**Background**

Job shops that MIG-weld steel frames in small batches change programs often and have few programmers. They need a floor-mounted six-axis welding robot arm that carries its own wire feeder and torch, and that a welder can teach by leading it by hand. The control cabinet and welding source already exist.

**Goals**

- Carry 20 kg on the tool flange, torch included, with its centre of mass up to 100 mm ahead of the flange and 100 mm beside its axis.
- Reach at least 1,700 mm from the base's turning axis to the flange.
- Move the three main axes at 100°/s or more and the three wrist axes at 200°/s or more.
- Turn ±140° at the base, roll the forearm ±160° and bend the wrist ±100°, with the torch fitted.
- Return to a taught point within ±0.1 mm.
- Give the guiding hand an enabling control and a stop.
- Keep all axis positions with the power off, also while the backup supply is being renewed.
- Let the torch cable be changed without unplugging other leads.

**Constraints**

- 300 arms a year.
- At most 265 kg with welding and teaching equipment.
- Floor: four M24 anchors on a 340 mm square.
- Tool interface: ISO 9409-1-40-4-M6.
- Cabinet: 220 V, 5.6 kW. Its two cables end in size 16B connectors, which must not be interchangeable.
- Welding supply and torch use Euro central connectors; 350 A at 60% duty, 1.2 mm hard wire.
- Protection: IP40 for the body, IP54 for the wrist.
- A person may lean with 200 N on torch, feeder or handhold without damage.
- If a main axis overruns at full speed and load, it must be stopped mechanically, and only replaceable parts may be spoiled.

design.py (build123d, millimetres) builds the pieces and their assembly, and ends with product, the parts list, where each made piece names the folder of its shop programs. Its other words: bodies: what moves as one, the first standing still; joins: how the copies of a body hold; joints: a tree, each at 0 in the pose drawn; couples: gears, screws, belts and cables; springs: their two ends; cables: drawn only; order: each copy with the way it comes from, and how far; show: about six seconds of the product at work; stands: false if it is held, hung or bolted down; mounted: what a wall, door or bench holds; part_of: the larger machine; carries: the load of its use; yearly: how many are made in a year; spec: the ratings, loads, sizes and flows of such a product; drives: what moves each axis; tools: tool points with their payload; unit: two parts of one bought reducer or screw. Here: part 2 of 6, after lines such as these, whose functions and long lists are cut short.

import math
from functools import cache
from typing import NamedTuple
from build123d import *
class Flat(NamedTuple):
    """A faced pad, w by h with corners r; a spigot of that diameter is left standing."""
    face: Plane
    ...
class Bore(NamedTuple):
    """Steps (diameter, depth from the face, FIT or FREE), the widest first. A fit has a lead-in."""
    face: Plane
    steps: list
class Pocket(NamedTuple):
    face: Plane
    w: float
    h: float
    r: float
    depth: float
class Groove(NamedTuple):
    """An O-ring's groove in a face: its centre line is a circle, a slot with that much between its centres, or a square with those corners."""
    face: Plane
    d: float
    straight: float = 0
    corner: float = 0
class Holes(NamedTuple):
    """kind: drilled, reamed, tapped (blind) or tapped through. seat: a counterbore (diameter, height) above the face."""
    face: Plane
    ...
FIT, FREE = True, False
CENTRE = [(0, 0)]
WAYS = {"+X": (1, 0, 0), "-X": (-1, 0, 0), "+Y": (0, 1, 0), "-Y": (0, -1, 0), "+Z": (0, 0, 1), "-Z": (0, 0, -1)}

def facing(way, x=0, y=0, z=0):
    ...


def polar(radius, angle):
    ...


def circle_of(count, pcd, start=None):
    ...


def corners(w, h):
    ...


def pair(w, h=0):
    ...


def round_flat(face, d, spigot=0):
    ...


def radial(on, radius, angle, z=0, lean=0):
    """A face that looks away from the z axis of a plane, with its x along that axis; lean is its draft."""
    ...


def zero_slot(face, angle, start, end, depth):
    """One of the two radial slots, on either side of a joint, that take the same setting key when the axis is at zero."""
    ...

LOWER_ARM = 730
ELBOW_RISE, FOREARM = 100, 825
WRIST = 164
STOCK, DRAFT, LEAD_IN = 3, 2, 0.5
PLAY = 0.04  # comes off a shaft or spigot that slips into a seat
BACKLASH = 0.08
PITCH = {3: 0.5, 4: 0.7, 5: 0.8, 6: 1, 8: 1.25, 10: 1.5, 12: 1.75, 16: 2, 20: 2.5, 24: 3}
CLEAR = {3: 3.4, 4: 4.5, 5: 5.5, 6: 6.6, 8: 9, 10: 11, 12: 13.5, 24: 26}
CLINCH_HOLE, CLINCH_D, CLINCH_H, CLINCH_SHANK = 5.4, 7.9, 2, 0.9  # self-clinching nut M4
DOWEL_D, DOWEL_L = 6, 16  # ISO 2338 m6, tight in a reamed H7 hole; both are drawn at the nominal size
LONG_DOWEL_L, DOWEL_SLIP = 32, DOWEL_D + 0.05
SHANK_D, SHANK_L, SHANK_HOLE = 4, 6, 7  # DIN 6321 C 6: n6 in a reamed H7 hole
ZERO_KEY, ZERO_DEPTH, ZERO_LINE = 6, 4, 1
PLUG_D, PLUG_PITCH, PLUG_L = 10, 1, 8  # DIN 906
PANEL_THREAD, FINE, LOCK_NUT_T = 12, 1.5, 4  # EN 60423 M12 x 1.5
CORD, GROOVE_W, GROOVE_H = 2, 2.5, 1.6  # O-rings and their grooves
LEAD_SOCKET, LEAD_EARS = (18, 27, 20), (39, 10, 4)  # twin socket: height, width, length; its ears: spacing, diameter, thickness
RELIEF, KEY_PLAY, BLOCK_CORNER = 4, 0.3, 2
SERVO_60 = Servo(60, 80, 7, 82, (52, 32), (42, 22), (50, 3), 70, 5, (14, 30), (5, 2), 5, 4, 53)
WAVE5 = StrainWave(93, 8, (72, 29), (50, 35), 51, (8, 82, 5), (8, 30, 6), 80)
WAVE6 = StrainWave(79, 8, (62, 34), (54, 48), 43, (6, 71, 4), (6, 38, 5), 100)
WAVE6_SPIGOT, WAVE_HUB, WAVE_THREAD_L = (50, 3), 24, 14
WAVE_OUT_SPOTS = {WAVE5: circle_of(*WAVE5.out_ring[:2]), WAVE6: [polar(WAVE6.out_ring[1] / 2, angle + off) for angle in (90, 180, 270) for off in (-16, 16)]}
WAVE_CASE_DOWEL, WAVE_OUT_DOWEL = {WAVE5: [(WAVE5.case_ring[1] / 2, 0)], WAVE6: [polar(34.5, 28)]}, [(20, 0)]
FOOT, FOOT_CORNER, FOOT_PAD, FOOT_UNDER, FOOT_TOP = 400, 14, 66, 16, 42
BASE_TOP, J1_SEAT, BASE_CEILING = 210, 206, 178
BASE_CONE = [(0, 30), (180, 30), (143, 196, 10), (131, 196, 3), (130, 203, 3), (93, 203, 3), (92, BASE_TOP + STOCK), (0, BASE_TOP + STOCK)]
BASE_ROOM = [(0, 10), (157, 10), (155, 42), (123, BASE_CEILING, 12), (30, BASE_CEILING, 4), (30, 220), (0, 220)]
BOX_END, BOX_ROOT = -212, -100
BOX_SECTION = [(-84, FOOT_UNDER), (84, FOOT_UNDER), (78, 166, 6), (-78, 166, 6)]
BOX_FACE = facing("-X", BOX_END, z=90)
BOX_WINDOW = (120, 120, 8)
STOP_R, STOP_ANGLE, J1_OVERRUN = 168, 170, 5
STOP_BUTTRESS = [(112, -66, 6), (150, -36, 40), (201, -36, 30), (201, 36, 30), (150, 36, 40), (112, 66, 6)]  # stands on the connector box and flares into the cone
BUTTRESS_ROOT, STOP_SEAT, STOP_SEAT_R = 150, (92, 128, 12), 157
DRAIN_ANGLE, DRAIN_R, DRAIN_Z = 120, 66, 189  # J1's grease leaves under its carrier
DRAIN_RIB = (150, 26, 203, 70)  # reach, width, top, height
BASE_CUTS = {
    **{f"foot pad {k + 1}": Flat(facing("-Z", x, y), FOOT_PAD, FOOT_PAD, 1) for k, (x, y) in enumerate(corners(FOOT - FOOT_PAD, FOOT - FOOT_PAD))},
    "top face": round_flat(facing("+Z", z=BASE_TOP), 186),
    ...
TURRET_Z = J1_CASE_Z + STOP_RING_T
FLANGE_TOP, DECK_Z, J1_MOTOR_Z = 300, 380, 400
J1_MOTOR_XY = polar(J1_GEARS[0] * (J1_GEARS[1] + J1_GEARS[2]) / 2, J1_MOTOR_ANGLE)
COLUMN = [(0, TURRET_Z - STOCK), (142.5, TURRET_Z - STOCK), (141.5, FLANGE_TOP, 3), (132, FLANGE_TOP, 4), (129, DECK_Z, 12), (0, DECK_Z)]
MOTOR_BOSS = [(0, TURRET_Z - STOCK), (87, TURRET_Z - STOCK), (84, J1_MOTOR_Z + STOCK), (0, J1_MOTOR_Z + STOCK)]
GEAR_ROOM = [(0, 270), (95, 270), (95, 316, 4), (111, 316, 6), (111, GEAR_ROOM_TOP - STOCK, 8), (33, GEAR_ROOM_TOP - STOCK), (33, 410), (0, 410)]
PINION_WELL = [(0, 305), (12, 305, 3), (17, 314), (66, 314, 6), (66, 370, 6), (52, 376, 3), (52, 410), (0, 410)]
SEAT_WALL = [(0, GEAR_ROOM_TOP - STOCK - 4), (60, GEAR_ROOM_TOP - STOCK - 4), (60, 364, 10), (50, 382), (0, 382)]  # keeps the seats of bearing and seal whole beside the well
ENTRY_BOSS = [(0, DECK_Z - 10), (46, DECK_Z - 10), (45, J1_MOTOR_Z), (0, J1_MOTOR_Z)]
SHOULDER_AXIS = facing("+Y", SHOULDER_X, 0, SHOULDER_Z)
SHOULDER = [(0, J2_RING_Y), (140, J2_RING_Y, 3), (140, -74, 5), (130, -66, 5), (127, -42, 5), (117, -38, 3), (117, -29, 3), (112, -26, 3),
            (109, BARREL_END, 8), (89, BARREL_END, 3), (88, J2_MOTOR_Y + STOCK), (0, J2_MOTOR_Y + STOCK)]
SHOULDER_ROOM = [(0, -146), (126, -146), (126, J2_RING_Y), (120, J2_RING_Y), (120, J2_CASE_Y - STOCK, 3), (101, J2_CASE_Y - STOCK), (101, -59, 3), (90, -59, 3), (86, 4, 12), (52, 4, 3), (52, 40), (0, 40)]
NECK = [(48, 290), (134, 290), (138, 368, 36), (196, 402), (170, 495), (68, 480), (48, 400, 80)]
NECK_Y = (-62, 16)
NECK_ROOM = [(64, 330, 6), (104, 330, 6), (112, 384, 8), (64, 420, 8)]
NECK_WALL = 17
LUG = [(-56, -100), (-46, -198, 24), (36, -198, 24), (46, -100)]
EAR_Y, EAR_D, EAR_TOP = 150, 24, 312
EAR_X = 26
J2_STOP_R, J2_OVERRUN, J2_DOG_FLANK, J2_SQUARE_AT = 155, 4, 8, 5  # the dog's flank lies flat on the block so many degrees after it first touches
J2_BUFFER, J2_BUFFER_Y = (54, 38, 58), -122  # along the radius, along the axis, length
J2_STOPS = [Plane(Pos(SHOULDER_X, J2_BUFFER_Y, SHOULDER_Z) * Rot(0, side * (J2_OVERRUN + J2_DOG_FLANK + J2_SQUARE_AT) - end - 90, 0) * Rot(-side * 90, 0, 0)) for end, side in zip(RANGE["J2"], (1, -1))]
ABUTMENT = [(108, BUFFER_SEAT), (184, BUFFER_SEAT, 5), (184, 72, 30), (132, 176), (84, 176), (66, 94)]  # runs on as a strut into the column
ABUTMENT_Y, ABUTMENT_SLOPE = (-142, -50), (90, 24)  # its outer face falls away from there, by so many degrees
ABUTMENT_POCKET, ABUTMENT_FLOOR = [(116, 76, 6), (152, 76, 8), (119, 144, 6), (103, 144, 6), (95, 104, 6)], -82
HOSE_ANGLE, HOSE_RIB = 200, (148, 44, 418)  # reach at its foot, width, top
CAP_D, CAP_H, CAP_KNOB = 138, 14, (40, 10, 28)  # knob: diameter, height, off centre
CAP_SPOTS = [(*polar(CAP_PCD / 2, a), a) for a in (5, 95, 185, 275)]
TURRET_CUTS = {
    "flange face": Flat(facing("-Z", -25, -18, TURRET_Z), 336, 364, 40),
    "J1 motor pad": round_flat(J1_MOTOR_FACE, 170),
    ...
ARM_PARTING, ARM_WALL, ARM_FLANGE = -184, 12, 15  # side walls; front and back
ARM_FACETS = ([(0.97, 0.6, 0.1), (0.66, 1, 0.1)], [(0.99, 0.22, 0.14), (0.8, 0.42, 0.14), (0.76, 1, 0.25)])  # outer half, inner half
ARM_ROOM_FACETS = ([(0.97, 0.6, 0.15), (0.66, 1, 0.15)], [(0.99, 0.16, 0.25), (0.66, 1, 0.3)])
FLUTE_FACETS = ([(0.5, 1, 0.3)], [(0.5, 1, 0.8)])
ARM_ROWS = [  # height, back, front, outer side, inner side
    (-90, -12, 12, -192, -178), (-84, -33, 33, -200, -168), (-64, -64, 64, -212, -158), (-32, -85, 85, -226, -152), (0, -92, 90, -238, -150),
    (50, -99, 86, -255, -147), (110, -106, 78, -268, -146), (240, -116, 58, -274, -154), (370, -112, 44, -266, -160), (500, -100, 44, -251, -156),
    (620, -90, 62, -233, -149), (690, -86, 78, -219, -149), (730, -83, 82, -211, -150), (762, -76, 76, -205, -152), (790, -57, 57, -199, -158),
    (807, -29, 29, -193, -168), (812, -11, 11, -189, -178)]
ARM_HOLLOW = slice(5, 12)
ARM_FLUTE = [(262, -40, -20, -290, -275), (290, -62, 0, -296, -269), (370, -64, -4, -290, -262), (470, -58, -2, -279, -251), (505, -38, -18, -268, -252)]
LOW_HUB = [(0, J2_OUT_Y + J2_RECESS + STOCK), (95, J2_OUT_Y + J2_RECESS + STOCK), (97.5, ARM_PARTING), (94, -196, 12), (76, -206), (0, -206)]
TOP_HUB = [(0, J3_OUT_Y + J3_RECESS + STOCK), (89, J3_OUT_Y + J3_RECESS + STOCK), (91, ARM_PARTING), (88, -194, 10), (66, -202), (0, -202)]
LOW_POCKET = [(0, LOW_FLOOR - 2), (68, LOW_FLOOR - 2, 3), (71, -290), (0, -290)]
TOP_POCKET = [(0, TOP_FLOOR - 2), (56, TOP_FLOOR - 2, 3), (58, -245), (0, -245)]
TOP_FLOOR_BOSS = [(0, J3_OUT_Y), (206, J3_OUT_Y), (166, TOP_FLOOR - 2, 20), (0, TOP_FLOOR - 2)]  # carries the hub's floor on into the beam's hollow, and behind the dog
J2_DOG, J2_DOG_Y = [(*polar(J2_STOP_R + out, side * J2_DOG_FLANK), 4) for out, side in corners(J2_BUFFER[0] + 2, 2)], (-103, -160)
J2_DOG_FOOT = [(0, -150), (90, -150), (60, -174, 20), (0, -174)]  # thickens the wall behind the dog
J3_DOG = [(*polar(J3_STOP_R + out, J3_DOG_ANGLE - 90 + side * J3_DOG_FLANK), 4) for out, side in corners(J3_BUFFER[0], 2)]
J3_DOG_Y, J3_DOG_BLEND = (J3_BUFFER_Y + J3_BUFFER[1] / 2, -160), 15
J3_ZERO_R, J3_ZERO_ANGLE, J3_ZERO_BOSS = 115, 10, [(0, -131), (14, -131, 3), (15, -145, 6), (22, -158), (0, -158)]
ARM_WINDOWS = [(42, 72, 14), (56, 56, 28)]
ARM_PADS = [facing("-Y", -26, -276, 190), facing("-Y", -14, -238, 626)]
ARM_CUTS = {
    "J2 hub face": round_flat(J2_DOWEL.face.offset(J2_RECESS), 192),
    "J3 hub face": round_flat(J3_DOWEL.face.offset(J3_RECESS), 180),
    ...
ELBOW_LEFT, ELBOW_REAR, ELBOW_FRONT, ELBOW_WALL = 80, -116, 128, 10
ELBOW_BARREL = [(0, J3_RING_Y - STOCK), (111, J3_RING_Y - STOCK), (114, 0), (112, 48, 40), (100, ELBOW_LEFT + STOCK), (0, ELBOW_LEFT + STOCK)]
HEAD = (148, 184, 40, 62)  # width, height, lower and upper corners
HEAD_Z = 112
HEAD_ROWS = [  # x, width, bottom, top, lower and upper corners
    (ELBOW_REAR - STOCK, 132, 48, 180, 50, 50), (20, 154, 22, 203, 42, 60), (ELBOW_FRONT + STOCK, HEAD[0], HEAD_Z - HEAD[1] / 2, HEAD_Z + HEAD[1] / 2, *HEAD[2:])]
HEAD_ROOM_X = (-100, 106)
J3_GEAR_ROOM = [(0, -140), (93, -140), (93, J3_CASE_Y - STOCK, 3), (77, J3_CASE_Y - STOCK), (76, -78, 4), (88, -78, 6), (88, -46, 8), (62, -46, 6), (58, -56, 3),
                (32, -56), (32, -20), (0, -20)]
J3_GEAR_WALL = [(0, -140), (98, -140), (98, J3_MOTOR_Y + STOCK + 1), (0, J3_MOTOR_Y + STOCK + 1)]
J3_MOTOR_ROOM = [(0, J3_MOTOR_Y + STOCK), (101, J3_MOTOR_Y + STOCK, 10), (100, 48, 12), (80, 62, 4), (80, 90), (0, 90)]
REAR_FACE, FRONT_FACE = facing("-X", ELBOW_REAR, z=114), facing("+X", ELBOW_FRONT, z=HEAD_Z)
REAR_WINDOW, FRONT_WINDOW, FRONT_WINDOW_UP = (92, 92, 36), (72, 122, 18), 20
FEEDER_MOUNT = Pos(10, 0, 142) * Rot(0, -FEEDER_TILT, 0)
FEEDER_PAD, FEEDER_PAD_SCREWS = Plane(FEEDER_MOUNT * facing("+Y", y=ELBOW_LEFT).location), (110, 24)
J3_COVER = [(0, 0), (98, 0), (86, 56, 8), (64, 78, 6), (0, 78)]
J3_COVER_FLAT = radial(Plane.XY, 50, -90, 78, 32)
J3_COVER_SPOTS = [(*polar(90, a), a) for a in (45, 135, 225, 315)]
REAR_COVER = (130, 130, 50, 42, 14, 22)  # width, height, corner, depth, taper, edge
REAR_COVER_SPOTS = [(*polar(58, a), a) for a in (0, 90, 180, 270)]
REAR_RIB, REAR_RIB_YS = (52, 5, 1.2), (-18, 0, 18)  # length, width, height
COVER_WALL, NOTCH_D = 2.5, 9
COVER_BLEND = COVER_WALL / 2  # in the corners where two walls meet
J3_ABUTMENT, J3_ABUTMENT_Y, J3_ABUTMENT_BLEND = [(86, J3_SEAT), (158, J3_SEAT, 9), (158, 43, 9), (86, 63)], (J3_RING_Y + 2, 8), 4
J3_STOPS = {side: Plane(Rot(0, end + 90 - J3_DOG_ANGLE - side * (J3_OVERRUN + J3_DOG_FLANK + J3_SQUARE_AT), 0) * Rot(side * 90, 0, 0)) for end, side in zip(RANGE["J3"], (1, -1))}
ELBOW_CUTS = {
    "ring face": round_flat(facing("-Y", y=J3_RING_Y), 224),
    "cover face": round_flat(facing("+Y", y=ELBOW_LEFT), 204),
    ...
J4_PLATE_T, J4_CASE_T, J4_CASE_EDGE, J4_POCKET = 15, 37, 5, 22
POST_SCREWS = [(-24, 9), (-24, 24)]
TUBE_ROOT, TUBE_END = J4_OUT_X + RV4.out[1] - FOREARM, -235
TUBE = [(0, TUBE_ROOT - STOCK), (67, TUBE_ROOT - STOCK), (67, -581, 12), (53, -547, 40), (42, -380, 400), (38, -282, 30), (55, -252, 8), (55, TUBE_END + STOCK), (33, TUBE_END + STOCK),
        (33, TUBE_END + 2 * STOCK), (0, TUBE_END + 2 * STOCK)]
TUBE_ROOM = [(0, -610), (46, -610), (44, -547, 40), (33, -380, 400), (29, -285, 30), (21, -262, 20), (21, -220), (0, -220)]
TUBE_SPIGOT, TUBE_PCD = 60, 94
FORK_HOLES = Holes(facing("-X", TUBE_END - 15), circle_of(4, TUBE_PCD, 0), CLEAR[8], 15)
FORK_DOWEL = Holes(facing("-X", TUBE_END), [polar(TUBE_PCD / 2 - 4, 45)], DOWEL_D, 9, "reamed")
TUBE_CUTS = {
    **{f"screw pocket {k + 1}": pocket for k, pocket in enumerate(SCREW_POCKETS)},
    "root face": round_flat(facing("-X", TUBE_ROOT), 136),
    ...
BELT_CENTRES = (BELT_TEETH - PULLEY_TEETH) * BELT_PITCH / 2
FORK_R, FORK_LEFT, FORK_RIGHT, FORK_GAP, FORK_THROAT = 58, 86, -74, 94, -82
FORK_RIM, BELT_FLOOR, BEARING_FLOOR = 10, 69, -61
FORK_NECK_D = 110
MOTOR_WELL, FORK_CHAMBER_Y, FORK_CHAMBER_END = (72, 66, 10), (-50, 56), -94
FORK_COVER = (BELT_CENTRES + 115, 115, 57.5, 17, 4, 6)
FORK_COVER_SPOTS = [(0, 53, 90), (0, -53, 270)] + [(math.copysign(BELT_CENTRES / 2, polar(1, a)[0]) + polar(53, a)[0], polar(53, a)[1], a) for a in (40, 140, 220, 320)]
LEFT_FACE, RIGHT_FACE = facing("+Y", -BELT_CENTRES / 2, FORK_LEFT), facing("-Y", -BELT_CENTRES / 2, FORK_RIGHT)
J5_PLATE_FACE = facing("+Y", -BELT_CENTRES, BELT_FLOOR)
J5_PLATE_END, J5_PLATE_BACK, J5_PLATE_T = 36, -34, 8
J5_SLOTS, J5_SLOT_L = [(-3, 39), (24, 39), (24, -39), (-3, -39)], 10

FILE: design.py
J5_PLATE_CUTS = {
    "motor pilot": Bore(facing("-Z"), [(SERVO_60.pilot[0], J5_PLATE_T, FIT)]),
    "motor screws": Holes(facing("-Z"), circle_of(4, SERVO_60.pcd), 5, J5_PLATE_T, "tapped through"),
    "tension screw": Holes(facing("-X", J5_PLATE_BACK, z=J5_PLATE_T / 2), CENTRE, 4, 10, "tapped through"),
    **{f"slot {k + 1}": Pocket(facing("-Z", *spot), J5_SLOT_L, 6, 3, J5_PLATE_T + 0.5) for k, spot in enumerate(J5_SLOTS)},
}
TENSION_HOLE = Holes(facing("-X", 1 - BELT_CENTRES - FORK_R, BELT_FLOOR + J5_PLATE_T / 2), CENTRE, CLEAR[4], FORK_RIM, seat=(8, 2))  # its screw draws the motor back
J5_CASE_DOWEL = Holes(facing("+Y", y=BELT_FLOOR), WAVE_CASE_DOWEL[WAVE5], SHANK_D, SHANK_HOLE, "reamed")
BEARING_6806 = (30, 42, 7)  # its outer ring floats: the reducer's bearing locates the wrist
TRUNNION_FLANGE, TRUNNION_PCD = (70, 4), 59
TRUNNION = (47, 13, 33, 17, 22)  # spigot, its length, shoulder, its end, bore
TRUNNION_CUTS = {
    "screws": Holes(facing("-Z", z=-TRUNNION_FLANGE[1]), circle_of(4, TRUNNION_PCD), CLEAR[4], TRUNNION_FLANGE[1]),
    "jacking threads": Holes(facing("-Z", z=-TRUNNION_FLANGE[1]), pair(TRUNNION_PCD), 4, TRUNNION_FLANGE[1], "tapped through"),
}
CHEEK_FLOOR = facing("-Y", y=BEARING_FLOOR - STOCK + 1)
# J6's two leads are loose cores in braided sleeves, coiled one inside the other about the J5 axis. Over J5's range the coil opens and closes by a third of a turn.
COIL_RADII, COIL_TURNS, COIL_Y, COIL_PITCH = (34, 28), 1.5, -74, 6.5
LEAD_HOLES = Holes(Plane(CHEEK_FLOOR.location * Pos(-90, 17)), pair(0, LEAD_EARS[0]), 4, 8, "tapped", (12, 2))
FORK_EARTH = Holes(CHEEK_FLOOR, [(-54, -32)], 4, 8, "tapped", (18, 2))
HANDLE_Y, HANDLE_SEAT, HANDLE_W, HANDLE_T = 60, FORK_R - 4, 18, 11
# The bow stands ahead of the left cheek, with 35 of room for the fingers. It is a plain handhold; the hand that teaches holds the grip behind the force sensor.
HANDLE_AT = Pos(0, HANDLE_Y) * Rot(0, 0, -76)
HANDLE_STEP = (40, 46, 3.5)  # its wall keeps the handle from swinging
HANDLE = [(-11, HANDLE_SEAT), (-11, HANDLE_SEAT + HANDLE_T, 3), (106, HANDLE_SEAT + HANDLE_T, 12), (109, -22, 30), (98, -HANDLE_SEAT - HANDLE_T, 14), (-11, -HANDLE_SEAT - HANDLE_T, 3),
          (-11, -HANDLE_SEAT), (90, -HANDLE_SEAT, 6), (98, -22, 20), (95, HANDLE_SEAT, 6)]
HANDLE_CUTS = {f"screw {way}": Holes(facing(way, z=side * (HANDLE_SEAT + HANDLE_T)), CENTRE, CLEAR[6], HANDLE_T) for way, side in (("+Z", 1), ("-Z", -1))}
KNOB = (24, 12, 14, 6, 20)  # head, its height, neck, its height, length of its stud
FORK_CUTS = {
    "left face": Flat(LEFT_FACE, BELT_CENTRES + 2 * FORK_R, 2 * FORK_R, FORK_R),
    "right face": Flat(RIGHT_FACE, BELT_CENTRES + 2 * FORK_R, 2 * FORK_R, FORK_R),
    "neck face": round_flat(facing("-X", TUBE_END), FORK_NECK_D),
    "belt pocket": Pocket(LEFT_FACE, BELT_CENTRES + 2 * (FORK_R - FORK_RIM), 2 * (FORK_R - FORK_RIM), FORK_R - FORK_RIM, FORK_LEFT - BELT_FLOOR),
    "J5 reducer seat": Bore(facing("+Y", y=BELT_FLOOR), [(WAVE5.body[0], 23, FIT)]),
    "trunnion seat": Bore(facing("-Y", y=BEARING_FLOOR - STOCK - 1), [(TRUNNION_FLANGE[0] + 4, STOCK + 1, FREE), (TRUNNION[0], 19, FIT)]),
    "tube seat": Bore(facing("-X", TUBE_END), [(TUBE_SPIGOT, 4, FIT)]),
    "left cover screws": Holes(LEFT_FACE, [s[:2] for s in FORK_COVER_SPOTS], 4, 9, "tapped"),
    "right cover screws": Holes(RIGHT_FACE, [s[:2] for s in FORK_COVER_SPOTS], 4, 9, "tapped"),
    "J5 reducer screws": Holes(facing("+Y", y=BELT_FLOOR), circle_of(*WAVE5.case_ring[:2]), 5, 10, "tapped"),
    "motor plate screws": Holes(J5_PLATE_FACE, J5_SLOTS, 5, 13, "tapped through"),
    "tension screw": TENSION_HOLE,
    "J5 case dowel": J5_CASE_DOWEL,
    "lead sockets": LEAD_HOLES,
    "earth screw": FORK_EARTH,
    "trunnion screws": Holes(facing("-Y", y=BEARING_FLOOR), circle_of(4, TRUNNION_PCD), 4, 9, "tapped"),
    "tube screws": Holes(facing("-X", TUBE_END), FORK_HOLES.spots, 8, 18, "tapped"),
    "tube dowel": FORK_DOWEL,
    "zero slot": zero_slot(facing("-Z", z=-FORK_R), 90, FORK_GAP / 2 - 4, FORK_GAP / 2 + 10, 2 * ZERO_DEPTH),
    **{f"handle step {way}": Pocket(Plane(HANDLE_AT * facing(way, (HANDLE_STEP[0] - HANDLE_W) / 2, 8, side * FORK_R).location), *HANDLE_STEP, FORK_R - HANDLE_SEAT)
       for way, side in (("+Z", 1), ("-Z", -1))},
    **{f"handle screw {way}": Holes(facing(way, 0, HANDLE_Y, side * HANDLE_SEAT), CENTRE, 6, 11, "tapped") for way, side in (("+Z", 1), ("-Z", -1))},
}

# ---------------------------------------------------------------- wrist
WRIST_HALF, J5_OUT_Y = 45, BELT_FLOOR + WAVE5.flange_t - WAVE5.out[1]
WRIST_BARREL = [(0, -WRIST_HALF), (53, -WRIST_HALF, 3), (54, 0), (53, WRIST_HALF, 3), (0, WRIST_HALF)]
NOSE, NOSE_END, ADAPTER_T = (82, 94, 22), 72, 20
NOSE_ROOM, NOSE_ROOM_X = (64, 64, 9), (-16, -43)
NOSE_SCREWS, NOSE_DOWELS = corners(44, 79), pair(0, 80)
J5_OUT_HOLES = Holes(facing("-Y", y=J5_OUT_Y - 5), circle_of(*WAVE5.out_ring[:2]), CLEAR[6], 5)
J5_DOWEL = Holes(facing("+Y", y=J5_OUT_Y), WAVE_OUT_DOWEL, SHANK_D, J5_OUT_Y - NOSE_ROOM[0] / 2, "reamed")
NOSE_DOWEL_HOLES = Holes(facing("+X", NOSE_END), NOSE_DOWELS, DOWEL_D, 11, "reamed")
WRIST_CUTS = {
    "nose face": Flat(facing("+X", NOSE_END), NOSE[0] + 2, NOSE[1] + 2, NOSE[2]),
    "J5 output seat": Bore(facing("+Y", y=WRIST_HALF), [(WAVE5.out[0], WRIST_HALF - J5_OUT_Y, FIT)]),
    "bearing seat": Bore(facing("-Y", y=-WRIST_HALF - 1), [(52, 2, FREE), (BEARING_6806[1], 26, FIT)]),
    "screws' seat": Bore(J5_OUT_HOLES.face.offset(14), [(BEARING_6806[1] - 1, 14, FREE)]),
    "J5 output screws": J5_OUT_HOLES,
    "J5 output dowel": J5_DOWEL,
    "zero slot": zero_slot(facing("-Y", y=-WRIST_HALF), -90, WRIST_BARREL[2][0] - 7, WRIST_BARREL[2][0] + 4, 2 * ZERO_DEPTH),
    "adapter screws": Holes(facing("+X", NOSE_END), NOSE_SCREWS, 5, 13, "tapped"),
    "adapter dowels": NOSE_DOWEL_HOLES,
}
ADAPTER_HOLES = Holes(facing("+Z", z=ADAPTER_T - 6), NOSE_SCREWS, CLEAR[5], ADAPTER_T - 6, seat=(9.5, 6))
# The adapter's bore is part of J6's grease room: O-rings close it to motor and reducer, and a third closes the wrist's nose.
J6_SEALS = [Groove(face, SERVO_60.seal + CORD) for face in (facing("-Z"), facing("+Z", z=ADAPTER_T))]
NOSE_SEAL = Groove(facing("-Z"), NOSE_ROOM[0] + 5, corner=NOSE_ROOM[2] + 2.5)
J6_PORTS = {port: Holes(facing(way, side * NOSE[0] / 2, -side * 12, ADAPTER_T / 2), CENTRE, PLUG_D, 24, "tapped through", pitch=PLUG_PITCH)
            for port, way, side in (("fill", "+X", 1), ("drain", "-X", -1))}
ADAPTER_CUTS = {
    "motor seal": J6_SEALS[0],
    "reducer seal": J6_SEALS[1],
    "nose seal": NOSE_SEAL,
    **J6_PORTS,
    "pilot bore": Bore(facing("+Z", z=ADAPTER_T), [(WAVE6_SPIGOT[0], ADAPTER_T, FIT)]),
    "reducer screws": Holes(facing("+Z", z=ADAPTER_T), circle_of(*WAVE6.case_ring[:2], 0), 4, 10, "tapped"),
    "nose screws": ADAPTER_HOLES,
    "reducer dowel": Holes(facing("+Z", z=ADAPTER_T), WAVE_CASE_DOWEL[WAVE6], SHANK_D, SHANK_HOLE, "reamed"),
    "motor screws": Holes(facing("-Z"), circle_of(4, SERVO_60.pcd), 5, 11, "tapped"),
    "dowels": Holes(facing("-Z"), NOSE_DOWELS, DOWEL_SLIP, 7, "reamed"),
}
FLANGE_D, FLANGE_PCD, FLANGE_PILOT, FLANGE_RECESS = 50, 40, 25, 12  # ISO 9409-1-40-4-M6
FLANGE_T = WRIST - NOSE_END - ADAPTER_T - WAVE6.out[1]
FLANGE_SPIGOT = (30, 2)
DRILL_POINT = 140  # the step between the holes of dowel and output pin
FLANGE_CUTS = {
    "output screws": Holes(facing("+Z", z=-FLANGE_RECESS), WAVE_OUT_SPOTS[WAVE6], CLEAR[5], FLANGE_T - FLANGE_RECESS, seat=(9, FLANGE_RECESS)),
    "tool screws": Holes(facing("+Z"), circle_of(4, FLANGE_PCD), 6, 13, "tapped"),
    "dowel": Holes(facing("+Z"), [(FLANGE_PCD / 2, 0)], DOWEL_D, 9, "reamed"),
    "output pin": Holes(facing("+Z"), WAVE_OUT_DOWEL, SHANK_D, FLANGE_T, "reamed"),
}

# ---------------------------------------------------------------- tool: z runs out of the flange
SENSOR_D, SENSOR_T, SENSOR_PCD = 52, 22, 38
SENSOR_SPIGOT, SENSOR_DOWEL, SENSOR_DOWEL_AT = (20, 5), (4, 12), [polar(21.5, 19)]  # they place the torch within 0.15
SENSOR_SOCKET = radial(Plane.XY, SENSOR_D / 2, -55, SENSOR_T / 2)
TORCH_X, TORCH_SHANK, TORCH_SEAT = 74, 28, 34
BRACKET_T, BRACKET_ARM, BRACKET_RING, BRACKET_RING_Z = 8, 24, 45, (-6, 13)
# Two flanged bushes of phenolic laminate keep 3 mm of insulation between the live torch and its earthed bracket, in the bore and on both faces.
BUSH_FLANGE, BUSH_L = 3, 9
PINCH_EAR, PINCH_Y, PINCH_SLIT = (18, 35), -29.5, 2
GRIP_D, GRIP_Y, GRIP_SCREWS = 24, (-30, -168), [(0, -38), (0, -52)]  # leaves a gloved hand 104 beyond the bracket
GRIP_SOCKET = facing("-Z", y=-52, z=-GRIP_D - 1)
GRIP_STOP, GRIP_PADDLE = (22, 14), (70, 12, 4)  # stop button: diameter, height; enabling switch: length, width, height
BRACKET_CORNER = 6
SENSOR_HOLES = Holes(facing("+Z", z=14), circle_of(4, FLANGE_PCD), CLEAR[6], 14, seat=(10.5, SENSOR_T - 14))
TORCH_BRACKET_CUTS = {
    "torch seat": Bore(facing("+Z", TORCH_X, 0, BRACKET_RING_Z[1]), [(TORCH_SEAT, BRACKET_RING_Z[1] - BRACKET_RING_Z[0], FIT)]),
    "sensor pilot": Bore(facing("-Z"), [(SENSOR_SPIGOT[0], SENSOR_SPIGOT[1] + 0.5, FIT)]),
    "sensor dowel": Holes(facing("+Z", z=BRACKET_T), SENSOR_DOWEL_AT, SENSOR_DOWEL[0], BRACKET_T, "reamed"),
    "sensor and grip screws": Holes(facing("+Z", z=BRACKET_T), circle_of(4, SENSOR_PCD, 0) + GRIP_SCREWS, CLEAR[4], BRACKET_T),
}
PINCH_FACE = facing("+X", TORCH_X + PINCH_EAR[0] / 2, PINCH_Y, sum(BRACKET_RING_Z) / 2)
PINCH_CUTS = {"thread": Holes(PINCH_FACE, CENTRE, 4, PINCH_EAR[0], "tapped through"), "clearance": Holes(PINCH_FACE, CENTRE, CLEAR[4], (PINCH_EAR[0] - PINCH_SLIT) / 2)}
TORCH_THREAD = (20, 38, 50)
TORCH_PLUG, TORCH_PLUG_D = Plane((0, 0, 73), z_dir=(*polar(1, 130), 0)), 10
TORCH_CORE, GAS_HOLE_D, GAS_HOLE_Z = (10, 4), 3, 176
TORCH_PARTS = {  # outside, from, to
    "cuff": [(39, -4, 13), (TORCH_SHANK - PLAY, 13, 38)],
    "nut": [(41, 38, 56)],
    "insulator": [(37, 56, 59), (24, 59, 88), (35, 88, 92)],
    "collar": [(29, 92, 111)],
    "neck": [(18, 111, 143)],
    "diffuser": [(25, 143, 149), (18, 149, 172)],
}
TORCH_BODY, NOZZLE_HOLDER, NOZZLE, CONTACT_TIP = (36, 59, 88), (32, 149, 177), (25, 172, 200), (8, 180, 198)
TORCH_SCREWS = {"Torch cuff": radial(Plane.XY, TORCH_PARTS["cuff"][0][0] / 2, 85, 2), "Nozzle holder": radial(Plane.XY, NOZZLE_HOLDER[0] / 2, 105, 168)}
TORCH_SCREW_L = 6

# ---------------------------------------------------------------- wire feeder: its origin is the lower front corner at the door
FEEDER_AT, FEEDER_ROLL, FEEDER_L, FEEDER_T = (101, -35, 86), -8, 300, 2
FEEDER_PATH = [(0, 22), (0, 0), (182, 0), (182, 158), (131, 204), (43, 204), (0, 183), (0, 161)]
DOOR_Z, DOOR_SPOTS = (3, 180), [(x, z) for x in (-30, -FEEDER_L + 30) for z in (14, 169)]
DOOR_MIDDLE, WINDOW, PANE_LAP = facing("+Z", -FEEDER_L / 2, sum(DOOR_Z) / 2), (252, 116, 4), 8
FRONT_SCREWS = [(102, 190), (172, 66)]
OUTLET, INLET, BUTTON, CONTROL_INLET = (115, 28), (110, 40), (20, 148), (22, 20)
LOUVRES, LOUVRE = [(36, 32 + 10 * k) for k in range(3)], (30, 3, -14)  # length, width, slant
VALVE_AT, VALVE_KNOB = (-28, 80), (42, 18)
SPEED_FACE, SPEED_KNOB = facing("+Y", -36, FEEDER_PATH[2][0] + FEEDER_T / 2, 20), (64, 36)
FLOOR_NUTS = [(x, y) for x in (-46, -156) for y in (35, 92)]
DRIVE_SCREWS = [(x, y) for x in (-56, -130) for y in (142, 166)]
ROLL_X, ROLL_D, ROLL_W, ROLL_SHAFT, WIRE_D = -80, 40, 12, 10, 1.2
GROOVE_ANGLE, WIRE_PROUD = 40, 0.3  # the wire, seated in the roll's V, stands so far above its rim
ROLL_Z = OUTLET[1] + (ROLL_D - WIRE_D) / 2 + WIRE_PROUD
IDLER_D, IDLER_PIN = 24, 8
IDLER_Z = OUTLET[1] - (IDLER_D + WIRE_D) / 2
LEVER_X, LEVER_W, LEVER_Y, LEVER_RISE = ROLL_X - 30, 12, (96, 106), 66  # the pressure arm, a bell crank
FEED_SPRING = (10, 1.4, 33, 24)  # outside, wire, free and fitted length: 69 N, and so 150 N on the wire
SPRING_SEAT = facing("+X", LEVER_X + LEVER_W / 2, sum(LEVER_Y) / 2, IDLER_Z + LEVER_RISE)
TENSION_LUG, TENSION_L = (32, 44), 52  # from the spring's seat
DRIVE_FOOT, OUTLET_D, OUTLET_END = 10, 42, 4
# Euro central connector: M33 x 2 nut, current through the faces, the liner's nipple in the middle, a gas spigot with its own O-ring, two control pins.
EURO_D, EURO_PITCH, EURO_THREAD_L, EURO_FACE = 33, 2, 14, 29
EURO_NIPPLE, EURO_SPIGOT, EURO_PIN = (12, 18), (5.5, 10), (3, 8)  # diameter, length
EURO_GAS, EURO_PINS = [(0, 10.5)], [polar(10.5, angle) for angle in (-65, -115)]
LINER_D, GAS_BORE, SPIGOT_SEAL = 4, 2.5, (4, 1, -6)  # O-ring: bore, cord, place
TORCH_SOCKET_FACE = facing("+X", OUTLET_END + EURO_THREAD_L, *OUTLET)
TORCH_SOCKET_L, GUIDE_END = 56, -82
CURRENT_FACE, GAS_NIPPLE = facing("-X", -22, z=-43), facing("+Y", y=32, z=-46)  # on the socket
WELD_LUG = (22, 4, 18, 44)  # for 70 mm2: palm, its thickness, barrel, length
COUPLING_L, COUPLING_BEND, COUPLING_NOSE = 64, (160, 35), 20  # bend: radius, angle; hard wire of 1.2 takes a set below a radius of 120
BOOT_D, BOOT_L, BOOT_SKIRT = 48, 14, 13
FEEDER_ON_MOUNT = Pos(*FEEDER_AT) * Rot(FEEDER_ROLL, 0, 0)
FEEDER_ON_ELBOW = FEEDER_MOUNT * FEEDER_ON_MOUNT
FLOOR_FACE, DOOR_FACE, ROOF_FACE = facing("+Z", z=FEEDER_T / 2), facing("-Y", y=-FEEDER_T / 2), facing("+Z", z=FEEDER_PATH[4][1] + FEEDER_T / 2)
SLOPE = Vector(0, *FEEDER_PATH[3]) - Vector(0, *FEEDER_PATH[4])
SLOPE_FACE = Plane((0, *FEEDER_PATH[4]), (1, 0, 0), Vector(1, 0, 0).cross(SLOPE)).offset(FEEDER_T / 2)
SHELL_CUTS = {
    "floor nuts": Holes(FLOOR_FACE, FLOOR_NUTS, CLINCH_HOLE, FEEDER_T),
    "drive screws": Holes(FLOOR_FACE, DRIVE_SCREWS, CLEAR[5], FEEDER_T),
    "door nuts": Holes(DOOR_FACE, DOOR_SPOTS, CLINCH_HOLE, FEEDER_T),
    "roof nuts": Holes(SLOPE_FACE, [(-16, 14), (-60, 14)], CLINCH_HOLE, FEEDER_T),
    "gas valve": Holes(ROOF_FACE, [VALVE_AT], PANEL_THREAD + 0.5, FEEDER_T),
    "speed knob": Holes(SPEED_FACE, CENTRE, PANEL_THREAD + 0.5, FEEDER_T),
}
HANGER_T, HANGER_W, HANGER_FOOT, HANGER_TIP = 5, 140, -22, -17
HANGER_TOP = Plane(FEEDER_ON_MOUNT * Pos(0, 0, -FEEDER_T / 2))
HANGER_MIDDLE = HANGER_TOP.offset(-HANGER_T / 2).origin
HANGER_PATH = [(ELBOW_LEFT + HANGER_T / 2, HANGER_FOOT)] + [(y, HANGER_MIDDLE.Z + (y - HANGER_MIDDLE.Y) * math.tan(math.radians(FEEDER_ROLL))) for y in (ELBOW_LEFT + HANGER_T / 2, HANGER_TIP)]
HANGER_CUTS = {
    "elbow screws": Holes(facing("+Y", y=ELBOW_LEFT + HANGER_T), corners(*FEEDER_PAD_SCREWS), CLEAR[6], HANGER_T),
    "feeder screws": Holes(HANGER_TOP, FLOOR_NUTS, 5, HANGER_T),
}

# ---------------------------------------------------------------- clamp of the torch conduit: its origin is the foot of the post
POST_AT = (216, 84, 96)
POST_ON_ELBOW = Pos(*POST_AT)
POST_D, POST_PIN, POST_STUD = 18, 12, (10, 16)
POST_BRACKET = ((-77, 14), (HEAD[0] / 2 - POST_AT[1], 42), (-34, 0))
POST_CUTS = {"tommy bar": Holes(facing("+Y", y=POST_D / 2, z=68), CENTRE, 5, POST_D)}
CLAMP_BASE, CLAMP_TURN = ((-16, 90), (-62, 10), (80, 98)), Rot(0, 0, -12)
CLAMP_FACE, CLAMP_T, KEEPER_T = facing("+X", CLAMP_BASE[0][1]), 15, 10
CLAMP = [(-70, 80, 2), (-4, 80, 2), (-4, 95, 2), (21, 95, 2), (21, 162, 2), (-61, 162, 2), (-61, 98, 2), (-70, 98, 2)]
CLAMP_AXIS = (-20, 134)
CLAMP_SCREWS = [(-54 + 21 * k, sum(CLAMP_BASE[2]) / 2) for k in range(3)]
KEEPER, KEEPER_Z = (80, 16), 154
KEEPER_SCREWS = [(CLAMP_AXIS[0] + y, KEEPER_Z) for y, _ in pair(64)]
KEEPER_CUTS = {"screws": Holes(facing("+Z", z=KEEPER_T), KEEPER_SCREWS, 5, KEEPER_T, "tapped through")}
CLAMP_CUTS = {"screws": Holes(facing("+Z", z=CLAMP_T), CLAMP_SCREWS + KEEPER_SCREWS, CLEAR[5], CLAMP_T)}
POST_BRACKET_HOLES = Holes(facing("+Y", y=POST_BRACKET[1][1] - 3), [(ELBOW_FRONT + J4_PLATE_T + x - POST_AT[0], POST_AT[2] - ELBOW_RISE - z) for z, x in POST_SCREWS], CLEAR[6], 49, seat=(11, 3))
POST_BRACKET_CUTS = {"post": Holes(facing("+Z"), CENTRE, POST_STUD[0], 19, "tapped"), "screws": POST_BRACKET_HOLES}
CLAMP_BASE_CUTS = {
    "post": Holes(facing("+Z", z=CLAMP_BASE[2][1]), CENTRE, POST_PIN, 18, "reamed"),
    "clamp screws": Holes(CLAMP_FACE, CLAMP_SCREWS, 5, 12, "tapped"),
    "post screw": Holes(facing("-X", CLAMP_BASE[0][0], z=CLAMP_SCREWS[0][1]), CENTRE, 6, 11, "tapped through"),
}
LEAD_STRAP, TEACH_LEADS = (1.2, 20), {"grip": 6, "sensor": 4}  # wall, width; diameters of the leads
STRAP_SPOTS = {"grip": (30, 0), "sensor": (24, 0)}


# ---------------------------------------------------------------- sketches and features
def outline(points, on=Plane.XY):
    """A closed outline through points (x, y) or (x, y, corner radius)."""
    with BuildSketch(on, mode=Mode.PRIVATE) as sketch:
        Polygon(*[p[:2] for p in points], align=None)
        for x, y, radius in (p for p in points if len(p) == 3):
            fillet(sketch.vertices().sort_by_distance((x, y, 0))[0], radius)
    return sketch.sketch


def rounded(w, h, r, on=Plane.XY):
    """A rectangle with round corners; a slot or circle where they meet."""
    with BuildSketch(on, mode=Mode.PRIVATE) as sketch:
        if 2 * r >= max(w, h):
            Circle(r)
        elif 2 * r >= min(w, h):
            SlotOverall(max(w, h), min(w, h), rotation=0 if w > h else 90)
        else:
            RectangleRounded(w, h, r)
    return sketch.sketch


def turned(profile, on=Plane.XY, mode=Mode.ADD):
    """Revolves a profile of (radius, height) about the z axis of a plane."""
    return revolve(outline(profile, Plane(on.origin, on.x_dir, -on.y_dir)), Axis(on.origin, on.z_dir), mode=mode)


def rods(d, start, end, on=Plane.XY, spots=CENTRE, mode=Mode.ADD):
    """Cylinders along the z axis of a plane."""
    with BuildSketch(on.offset(start), mode=Mode.PRIVATE) as sketch:
        with Locations(*spots):
            Circle(d / 2)
    extrude(sketch.sketch, end - start, dir=on.z_dir, mode=mode)


def bored(d, start, end, on=Plane.XY, spots=CENTRE):
    rods(d, start, end, on, spots, Mode.SUBTRACT)


def block(xs, ys, zs, mode=Mode.ADD):
    with Locations((xs[0], ys[0], zs[0])):
        Box(xs[1] - xs[0], ys[1] - ys[0], zs[1] - zs[0], align=Align.MIN, mode=mode)

def ring(outside, bore, start, end, edge=LEAD_IN):
    """The profile of a tube with broken edges."""
    r, R = bore / 2, outside / 2
    return [(r, start + edge), (r + edge, start), (R - edge, start), (R, start + edge), (R, end - edge), (R - edge, end), (r + edge, end), (r, end - edge)]


def pad(flat, height):
    """A drafted cast pad under a face that is to be machined."""
    extrude(rounded(flat.w - 2, flat.h - 2, flat.r - 1, flat.face.offset(STOCK)), -height, taper=-DRAFT)


def blend(part, radius):
    """Fillets the seam that the last feature made."""
    fillet(part.edges(Select.NEW), radius)


def drill_depth(holes):
    """How far the drill's full diameter goes."""
    return holes.depth + {"tapped": 3 * PITCH.get(holes.d, 0), "reamed": 1}.get(holes.kind, 0)


def groove_outline(groove, wider=0):
    d = groove.d + wider
    return rounded(d, d + groove.straight, (groove.corner or groove.d / 2) + wider / 2, groove.face)


def machine(cuts):
    """Cuts the machined features into the part that is being built."""
    for cut in cuts.values():
        if isinstance(cut, Flat) and cut.spigot:
            r = cut.spigot / 2
            turned([(r, 0), (cut.r + 1, 0), (cut.r + 1, STOCK + 1), (r - LEAD_IN - 1, STOCK + 1), (r, STOCK - LEAD_IN)], cut.face, Mode.SUBTRACT)
        elif isinstance(cut, Flat):
            extrude(rounded(cut.w + 2, cut.h + 2, cut.r + 1, cut.face), STOCK + 1, dir=cut.face.z_dir, mode=Mode.SUBTRACT)
        elif isinstance(cut, Pocket):
            extrude(rounded(cut.w, cut.h, cut.r, cut.face), cut.depth, dir=-cut.face.z_dir, mode=Mode.SUBTRACT)
        elif isinstance(cut, Groove):
            extrude(groove_outline(cut, GROOVE_W) - groove_outline(cut, -GROOVE_W), GROOVE_H, dir=-cut.face.z_dir, mode=Mode.SUBTRACT)
        elif isinstance(cut, Bore):
            profile, top = [(0, 0)], 0
            for d, depth, fit in cut.steps:
                profile += [(d / 2 + LEAD_IN, -top), (d / 2, -top - LEAD_IN)] if fit else [(d / 2, -top)]
                profile, top = profile + [(d / 2, -depth)], depth
            turned(profile + [(0, -top)], cut.face, Mode.SUBTRACT)
        else:
            if cut.seat:
                bored(cut.seat[0], 0, cut.seat[1], cut.face, cut.spots)
            bored(cut.d, -cut.depth, 0, cut.face, cut.spots)
            if cut.kind == "tapped":
                bored(cut.d - PITCH[cut.d], -drill_depth(cut), 0, cut.face, cut.spots)
            if cut.kind == "reamed":
                bored(cut.d - 0.2, -drill_depth(cut), 0, cut.face, cut.spots)


def beam_section(z, back, front, outer, inner, mid, facets):
    """A faceted section of the lower arm; both halves lean in from the parting at mid."""
    x, half, points = (back + front) / 2, (front - back) / 2, []
    for side, high, shares in zip((-1, 1), (outer - mid, inner - mid), facets):
        bends = [(side * half * u, mid + high * v, r * min(half, abs(high))) for u, v, r in shares]
        points += [(x + side * half, mid), *((x + u, y, r) for u, y, r in bends), *((x - u, y, r) for u, y, r in bends[::-1])]
    return outline(points, Plane.XY.offset(z))


def beam_sections(rows, count, facets, mid=None):
    """Sections at even steps, on curves that pass through the rows and never overshoot them."""
    steps = [math.hypot(b[0] - a[0], max(abs(v - u) for u, v in zip(a[1:], b[1:]))) for a, b in zip(rows, rows[1:])]
    rates = [[(v - u) / h for u, v in zip(a, b)] for a, b, h in zip(rows, rows[1:], steps)]
    slopes = [rates[0], *([2 * p * q / (p + q) if p * q > 0 else 0 for p, q in zip(a, b)] for a, b in zip(rates, rates[1:])), rates[-1]]
    sections = []
    for i in range(count):
        s, k = i * sum(steps) / (count - 1), 0
        while k < len(steps) - 1 and s > steps[k]:
            s, k = s - steps[k], k + 1
        t, h = s / steps[k], steps[k]
        row = [(1 + 2 * t) * (1 - t) ** 2 * a + t * (1 - t) ** 2 * h * p + t * t * (3 - 2 * t) * b + t * t * (t - 1) * h * q
               for a, b, p, q in zip(rows[k], rows[k + 1], slopes[k], slopes[k + 1])]
        sections.append(beam_section(*row, (row[3] + row[4]) / 2 if mid is None else mid, facets))
    return sections


def drafted_section(x, width, bottom, top, lower, upper):
    """A section across X whose top and bottom fall away from the parting at y = 0."""
    w, fall = width / 2, width / 2 * math.tan(math.radians(DRAFT))
    return outline([(-w, bottom + fall, lower), (0, bottom), (w, bottom + fall, lower), (w, top - fall, upper), (0, top), (-w, top - fall, upper)], facing("+X", x))


def sheet_sides(path, t):
    """The two sides of a sheet that is folded along a centre line, with an inner radius of t."""
    points = [Vector(p) for p in path]
    ways = [(b - a).normalized() for a, b in zip(points, points[1:])]
    sides = ([], [])
    for point, before, after in zip(points, [ways[0], *ways], [*ways, ways[-1]]):
        mitre = Vector(0, 0, 1).cross(before + after) * (t / 2 / (1 + before.dot(after)))
        turn = before.cross(after).Z
        for side, sign in zip(sides, (1, -1)):
            p = point + mitre * sign
            side.append((p.X, p.Y) if abs(turn) < 1e-6 else (p.X, p.Y, t if turn * sign > 0 else 2 * t))
    return sides


def folded(path, t, start, end):
    left, right = sheet_sides(path, t)
    extrude(outline(right + left[::-1], facing("+X", start)), end - start, dir=(1, 0, 0))


def gear_outline(module, teeth, on=Plane.XY):
    """Involute teeth of 20 degrees; one stands on +x."""
    pitch, angle = module * teeth / 2, math.radians(20)
    base, root, tip = pitch * math.cos(angle), pitch - 1.25 * module, pitch + module

    def half(r):
        roll = math.acos(min(base / r, 1))
        return math.degrees((math.pi * module / 2 - BACKLASH) / (2 * pitch) + math.tan(angle) - angle - math.tan(roll) + roll)

    start = max(base, root)
    with BuildSketch(on, mode=Mode.PRIVATE) as sketch:
        with BuildLine():
            for at in (360 * k / teeth for k in range(teeth)):
                for side in (-1, 1):
                    ThreePointArc(*[polar(r, at + side * half(r)) for r in (start, pitch, tip)])
                    if start > root:
                        Line(polar(root, at + side * half(root)), polar(start, at + side * half(start)))
                Line(polar(tip, at - half(tip)), polar(tip, at + half(tip)))
                Line(polar(root, at + half(root)), polar(root, at + 360 / teeth - half(root)))
        make_face()
    return sketch.sketch


# ---------------------------------------------------------------- castings: the skin, the room that the cores leave, the machining
@cache
def base_skin():
    edge, inner = FOOT / 2, FOOT / 2 - FOOT_PAD
    with BuildPart() as part:
        with BuildSketch(Plane.XY.offset(FOOT_UNDER)) as foot:
            Rectangle(FOOT, FOOT)
            chamfer(foot.vertices(), FOOT_CORNER)
        extrude(amount=FOOT_TOP - FOOT_UNDER, taper=DRAFT)
        fillet(part.edges().group_by(Axis.Z)[-1], 4)
        turned(BASE_CONE)
        blend(part, 6)
        extrude(outline(BOX_SECTION, facing("+X", BOX_END - STOCK)), BOX_ROOT - BOX_END, dir=(1, 0, 0))
        fillet(part.edges(Select.NEW).filter_by_position(Axis.Z, FOOT_TOP + 10, BASE_TOP), 6)
        with BuildSketch(Plane.XY.offset(FOOT_UNDER)):
            with PolarLocations(0, 4):
                Polygon((inner, inner), (edge, inner), (edge, edge - FOOT_CORNER), (edge - FOOT_CORNER, edge), (inner, edge), align=None)
        extrude(amount=-FOOT_UNDER - STOCK, taper=DRAFT)
        extrude(outline(STOP_BUTTRESS, Plane(Rot(0, 0, STOP_ANGLE) * Pos(0, 0, BUTTRESS_ROOT))), J1_SEAT + STOCK - BUTTRESS_ROOT, taper=DRAFT)
        fillet(part.edges(Select.NEW).filter_by(Plane.XY).group_by(Axis.Z)[0], 4)
        reach, width, top, height = DRAIN_RIB
        extrude(rounded(width, width, 5, Plane(Rot(0, 0, DRAIN_ANGLE) * Pos(reach - width / 2, 0, top))), -height, taper=-DRAFT)
    return part.part


@cache
def base_room():
    with BuildPart() as part:
        turned(BASE_ROOM)
        extrude(rounded(*BOX_WINDOW, BOX_FACE.offset(10)), BOX_ROOT - BOX_END + 20, dir=(1, 0, 0))
    return part.part


def make_base():
    with BuildPart() as part:
        add(base_skin())
        add(base_room(), mode=Mode.SUBTRACT)
        machine(BASE_CUTS)
    return part.part


@cache
def turret_column():
    """The part of the turret that draws straight out of the sand."""
    bottom = TURRET_Z - STOCK
    with BuildPart() as part:
        turned(COLUMN)
        turned(MOTOR_BOSS, facing("+Z", *J1_MOTOR_XY))
        extrude(outline(LUG, Plane.XY.offset(bottom)), FLANGE_TOP - bottom - 1, taper=DRAFT)
        pad(TURRET_CUTS["lug pad"], 8)
        turned(ENTRY_BOSS)
        reach, width, top = HOSE_RIB
        extrude(rounded(width, width, 6, Plane(Rot(0, 0, HOSE_ANGLE) * Pos(reach - width / 2, 0, bottom))), top - bottom, taper=DRAFT)
        extrude(rounded(EAR_D, 2 * EAR_D, EAR_D / 2, facing("+Z", EAR_X, EAR_Y - EAR_D / 2, bottom)), EAR_TOP - bottom, taper=DRAFT)
    return part.part


def j2_abutment(stop):
    with BuildPart() as part:
        extrude(outline(ABUTMENT, Plane(Pos(0, ABUTMENT_Y[0] - J2_BUFFER_Y) * stop.location)), ABUTMENT_Y[1] - ABUTMENT_Y[0], dir=(0, 1, 0))
        start, angle = ABUTMENT_SLOPE
        out, along = polar(1, angle)
        split(bisect_by=Plane(stop.origin + stop.y_dir * start + Vector(0, ABUTMENT_Y[0] - J2_BUFFER_Y), z_dir=stop.y_dir * along - Vector(0, out)), keep=Keep.BOTTOM)
        fillet(part.edges().filter_by(Axis.Y, reverse=True), 3)
        extrude(outline(ABUTMENT_POCKET, Plane(Pos(0, ABUTMENT_FLOOR - J2_BUFFER_Y) * stop.location)), ABUTMENT_FLOOR - ABUTMENT_Y[0], dir=(0, -1, 0), mode=Mode.SUBTRACT)
    return part.part


@cache
def turret_skin():
    with BuildPart() as part:
        extrude(outline(NECK, facing("-Y", y=NECK_Y[0])), NECK_Y[1] - NECK_Y[0], dir=(0, 1, 0))
        fillet(part.edges().filter_by(Axis.Y, reverse=True).filter_by(Axis.X, reverse=True), 8)
        turned(SHOULDER, SHOULDER_AXIS)
        add([j2_abutment(stop) for stop in J2_STOPS])
        add(turret_column())
    return part.part


@cache
def turret_gear_room():
    with BuildPart() as part:
        extrude(outline(NECK_ROOM, facing("-Y", y=NECK_Y[0] + NECK_WALL)), NECK_Y[1] - NECK_Y[0] - 2 * NECK_WALL, dir=(0, 1, 0))
        fillet(part.edges().filter_by(Axis.Y, reverse=True), 5)
        turned(PINION_WELL, facing("+Z", *J1_MOTOR_XY))
        turned(SEAT_WALL, mode=Mode.SUBTRACT)
        turned(GEAR_ROOM)
    return part.part


def make_turret():
    with BuildPart() as part:
        add(turret_skin())
        add(turret_gear_room(), mode=Mode.SUBTRACT)
        turned(SHOULDER_ROOM, SHOULDER_AXIS, Mode.SUBTRACT)
        machine(TURRET_CUTS)
    return part.part


@cache
def lower_arm_skin():
    with BuildPart() as part:
        loft(beam_sections(ARM_ROWS, 34, ARM_FACETS, ARM_PARTING))
        loft(beam_sections(ARM_FLUTE, 12, FLUTE_FACETS), mode=Mode.SUBTRACT)
        turned(LOW_HUB, facing("+Y"))
        turned(TOP_HUB, facing("+Y", z=LOWER_ARM))
        extrude(outline(J2_DOG, Plane((0, J2_DOG_Y[0], 0), WAYS["+Z"], WAYS["-Y"])), J2_DOG_Y[0] - J2_DOG_Y[1], taper=-DRAFT)
        extrude(outline(J3_DOG, facing("-Y", y=J3_DOG_Y[0], z=LOWER_ARM)), J3_DOG_Y[0] - J3_DOG_Y[1], taper=-DRAFT)
        blend(part, J3_DOG_BLEND)
        ahead, up = polar(J3_ZERO_R, J3_ZERO_ANGLE - 90)
        turned(J3_ZERO_BOSS, facing("+Y", ahead, z=LOWER_ARM + up))
        for k in (1, 2):
            pad(ARM_CUTS[f"plate pad {k}"], 40)
    return part.part


@cache
def lower_arm_room():
    rows = [(z, back + ARM_FLANGE, front - ARM_FLANGE, outer + ARM_WALL, inner - ARM_WALL) for z, back, front, outer, inner in ARM_ROWS[ARM_HOLLOW]]
    with BuildPart() as part:
        loft(beam_sections(rows, 12, ARM_ROOM_FACETS, ARM_PARTING))
        turned(J2_DOG_FOOT, facing("+Y", z=J2_STOP_R), Mode.SUBTRACT)
        turned(TOP_FLOOR_BOSS, facing("+Y", z=LOWER_ARM), Mode.SUBTRACT)
        turned(LOW_POCKET, facing("+Y"))
        turned(TOP_POCKET, facing("+Y", z=LOWER_ARM))
        for face, window in zip(ARM_PADS, ARM_WINDOWS):
            extrude(rounded(*window, face.offset(10)), 56, dir=(0, 1, 0))
    return part.part


def make_lower_arm():
    with BuildPart() as part:
        add(lower_arm_skin())
        add(lower_arm_room(), mode=Mode.SUBTRACT)
        machine(ARM_CUTS)
    return part.part


def j3_abutment(stop):
    with BuildPart() as part:
        for y in J3_ABUTMENT_Y:
            extrude(outline(J3_ABUTMENT, stop), y, dir=(0, 1, 0), taper=DRAFT)
        levels = part.edges().group_by(Axis.Y)
        fillet(levels[0] + levels[-1], 3)
    return part.part


@cache
def elbow_skin():
    with BuildPart() as part:
        turned(ELBOW_BARREL, facing("+Y"))
        add([j3_abutment(stop) for stop in J3_STOPS.values()])
        blend(part, J3_ABUTMENT_BLEND)
        loft([drafted_section(*row) for row in HEAD_ROWS])
        pad(ELBOW_CUTS["feeder pad"], 24)
        pad(ELBOW_CUTS["inlet boss"], 26)
    return part.part


@cache
def elbow_room():
    wall = ELBOW_WALL
    with BuildPart() as part:
        loft([drafted_section(x, width - 2 * wall, bottom + wall, top - wall, lower - wall, upper - wall) for x, width, bottom, top, lower, upper in HEAD_ROWS])
        block(HEAD_ROOM_X, (-HEAD[0], HEAD[0]), (0, 2 * HEAD_Z), Mode.INTERSECT)
        turned(J3_GEAR_WALL, facing("+Y"), Mode.SUBTRACT)
        turned(J3_MOTOR_ROOM, facing("+Y"))
        turned(J3_GEAR_ROOM, facing("+Y"))
        extrude(rounded(*REAR_WINDOW, REAR_FACE.offset(10)), 30, dir=(1, 0, 0))
        extrude(rounded(*FRONT_WINDOW, facing("+X", ELBOW_FRONT + 10, z=HEAD_Z + FRONT_WINDOW_UP)), 36, dir=(-1, 0, 0))
    return part.part


def make_elbow_housing():
    with BuildPart() as part:
        add(elbow_skin())
        add(elbow_room(), mode=Mode.SUBTRACT)
        machine(ELBOW_CUTS)
    return part.part


def revolved(profile, on):
    with BuildPart() as part:
        turned(profile, on)
    return part.part


def make_forearm_tube():
    with BuildPart() as part:
        turned(TUBE, facing("+X"))
        turned(TUBE_ROOM, facing("+X"), Mode.SUBTRACT)
        machine(TUBE_CUTS)
    return part.part


def fork_outline(radius, y):
    return rounded(BELT_CENTRES + 2 * radius, 2 * radius, radius, facing("+Y", -BELT_CENTRES / 2, y))


@cache
def fork_skin():
    with BuildPart() as part:
        extrude(fork_outline(FORK_R, FORK_RIGHT - STOCK), FORK_LEFT - FORK_RIGHT + 2 * STOCK, dir=(0, 1, 0))
        extrude(rounded(-4 * FORK_THROAT, FORK_GAP, 8, facing("+Z", -FORK_THROAT)), FORK_R + 1, both=True, mode=Mode.SUBTRACT)
        blend(part, 3)
        rods(FORK_NECK_D, TUBE_END - STOCK, -BELT_CENTRES, facing("+X"))
        blend(part, 8)
    return part.part


@cache
def fork_room():
    inner = FORK_R - FORK_RIM
    with BuildPart() as part:
        extrude(fork_outline(inner, FORK_CHAMBER_Y[0]), FORK_CHAMBER_Y[1] - FORK_CHAMBER_Y[0], dir=(0, 1, 0))
        split(bisect_by=facing("-X", FORK_CHAMBER_END))
        fillet(part.edges().filter_by(lambda e: abs(e.center().X + BELT_CENTRES) > 1), 4)
        extrude(rounded(*MOTOR_WELL, facing("+Y", -BELT_CENTRES)), FORK_LEFT - 10, both=True)
        for floor, side in ((BELT_FLOOR + STOCK, 1), (BEARING_FLOOR - STOCK, -1)):
            extrude(fork_outline(inner - 2, floor), 22, dir=(0, side, 0))
            fillet(part.faces().filter_by(Axis.Y).filter_by_position(Axis.Y, floor - 1, floor + 1).sort_by(SortBy.AREA)[-1].outer_wire().edges(), 3)
        rods(42, TUBE_END - 10, -BELT_CENTRES, facing("+X"))
        rods(WAVE5.body[0] - 2 * STOCK, 0, FORK_LEFT, facing("+Y"))
        rods(TRUNNION[0] - 2 * STOCK, FORK_RIGHT, 0, facing("+Y"))
    return part.part


def make_fork():
    with BuildPart() as part:
        add(fork_skin())
        add(fork_room(), mode=Mode.SUBTRACT)
        machine(FORK_CUTS)
    return part.part


@cache
def wrist_skin():
    with BuildPart() as part:
        turned(WRIST_BARREL, facing("+Y"))
        extrude(drafted_section(0, NOSE[0], -NOSE[1] / 2 - 0.5, NOSE[1] / 2 + 0.5, NOSE[2], NOSE[2]), NOSE_END + STOCK, dir=(1, 0, 0))
        blend(part, 3)
    return part.part


@cache
def wrist_room():
    with BuildPart() as part:
        extrude(rounded(*NOSE_ROOM, facing("+X", NOSE_ROOM_X[0])), NOSE_END + 10 - NOSE_ROOM_X[0], dir=(1, 0, 0))
        fillet(part.edges().group_by(Axis.X)[0], 3)
        turned([(0, NOSE_ROOM_X[1]), (24, NOSE_ROOM_X[1], 4), (31, -10), (0, -10)], facing("+X"))
    return part.part


def make_wrist_body():
    with BuildPart() as part:
        add(wrist_skin())
        add(wrist_room(), mode=Mode.SUBTRACT)
        machine(WRIST_CUTS)
    return part.part


# ---------------------------------------------------------------- covers
def notches(spots, d, floor, height):
    """Drafted screw pockets that open outward."""
    floors = [Plane(Pos(x, y, floor) * Rot(0, 0, angle) * Pos(15, 0)) for x, y, angle in spots]
    extrude([rounded(d + 30, d, d / 2, on).face() for on in floors], height, taper=-DRAFT, mode=Mode.SUBTRACT)


def blend_notches(part):
    """Rounds the seams of the screw pockets in a cover's room."""
    fillet([edge for edge in part.edges(Select.NEW) if edge.center().Z > COVER_BLEND], COVER_BLEND)


def hood_form(sizes, spots, wall):
    """The outside of a cover (wall = 0), or the room in it."""
    w, h, r, depth, taper, edge = sizes
    with BuildPart() as part:
        extrude(rounded(w - 2 * wall, h - 2 * wall, r - wall), depth - wall, taper=taper)
        fillet(part.edges().group_by(Axis.Z)[-1], edge - wall)
        notches(spots, NOTCH_D + 2 * wall, -1 if wall else COVER_WALL, depth + 1)
        if wall:
            blend_notches(part)
    return part.part


def fork_cover_form(wall=0):
    return hood_form(FORK_COVER, FORK_COVER_SPOTS, wall)


def rear_cover_form(wall=0):
    with BuildPart() as part:
        add(hood_form(REAR_COVER, REAR_COVER_SPOTS, wall))
        with BuildSketch(Plane.XY.offset(REAR_COVER[3] - wall)):
            with Locations(*[(0, y) for y in REAR_RIB_YS]):
                SlotOverall(*REAR_RIB[:2])
        extrude(amount=REAR_RIB[2], taper=45)
    return part.part


def j3_cover_form(wall=0):
    with BuildPart() as part:
        turned([(max(r - wall, 0), max(z - wall, 0), *corner) for r, z, *corner in J3_COVER])
        split(bisect_by=J3_COVER_FLAT.offset(-wall), keep=Keep.BOTTOM)
        notches(J3_COVER_SPOTS, NOTCH_D + 2 * wall, -1 if wall else COVER_WALL, J3_COVER[-1][1])
    return part.part


def motor_cap_form(wall=0):
    d, h, off = CAP_KNOB
    with BuildPart() as part:
        turned([(0, 0), (CAP_D / 2 - wall, 0), (CAP_D / 2 - 1 - wall, CAP_H - wall, 5 - wall), (0, CAP_H - wall)])
        turned([(0, 1), (d / 2 - wall, 1), (d / 2 - 1 - wall, CAP_H + h - wall, 4 - wall), (0, CAP_H + h - wall)], facing("+Z", y=-off))
        fillet(part.edges(Select.NEW).group_by(Axis.Z)[-1], COVER_BLEND + wall)
        notches(CAP_SPOTS, NOTCH_D + 2 * wall, -1 if wall else COVER_WALL, CAP_H + 1)
        if wall:
            blend_notches(part)
    return part.part


def cover(form, spots):
    with BuildPart() as part:
        add(form())
        add(form(COVER_WALL), mode=Mode.SUBTRACT)
        bored(CLEAR[4], 0, COVER_WALL, spots=[s[:2] for s in spots])
    return part.part


def make_fork_cover():
    return cover(fork_cover_form, FORK_COVER_SPOTS)


def make_rear_cover():
    return cover(rear_cover_form, REAR_COVER_SPOTS)


def make_j3_cover():
    return cover(j3_cover_form, J3_COVER_SPOTS)


def make_motor_cap():
    return cover(motor_cap_form, CAP_SPOTS)


# ---------------------------------------------------------------- turned pieces
def stud(d, length, z=0, way=-1):
    """The profile of a threaded stud with its chamfer and relief, from its tip to its shoulder at z."""
    p, r = PITCH[d], d / 2
    return [(r - p, z + way * length), (r, z + way * (length - p)), (r, z + way * RELIEF), (r - 0.8 * p, z + way * RELIEF), (r - 0.8 * p, z)]
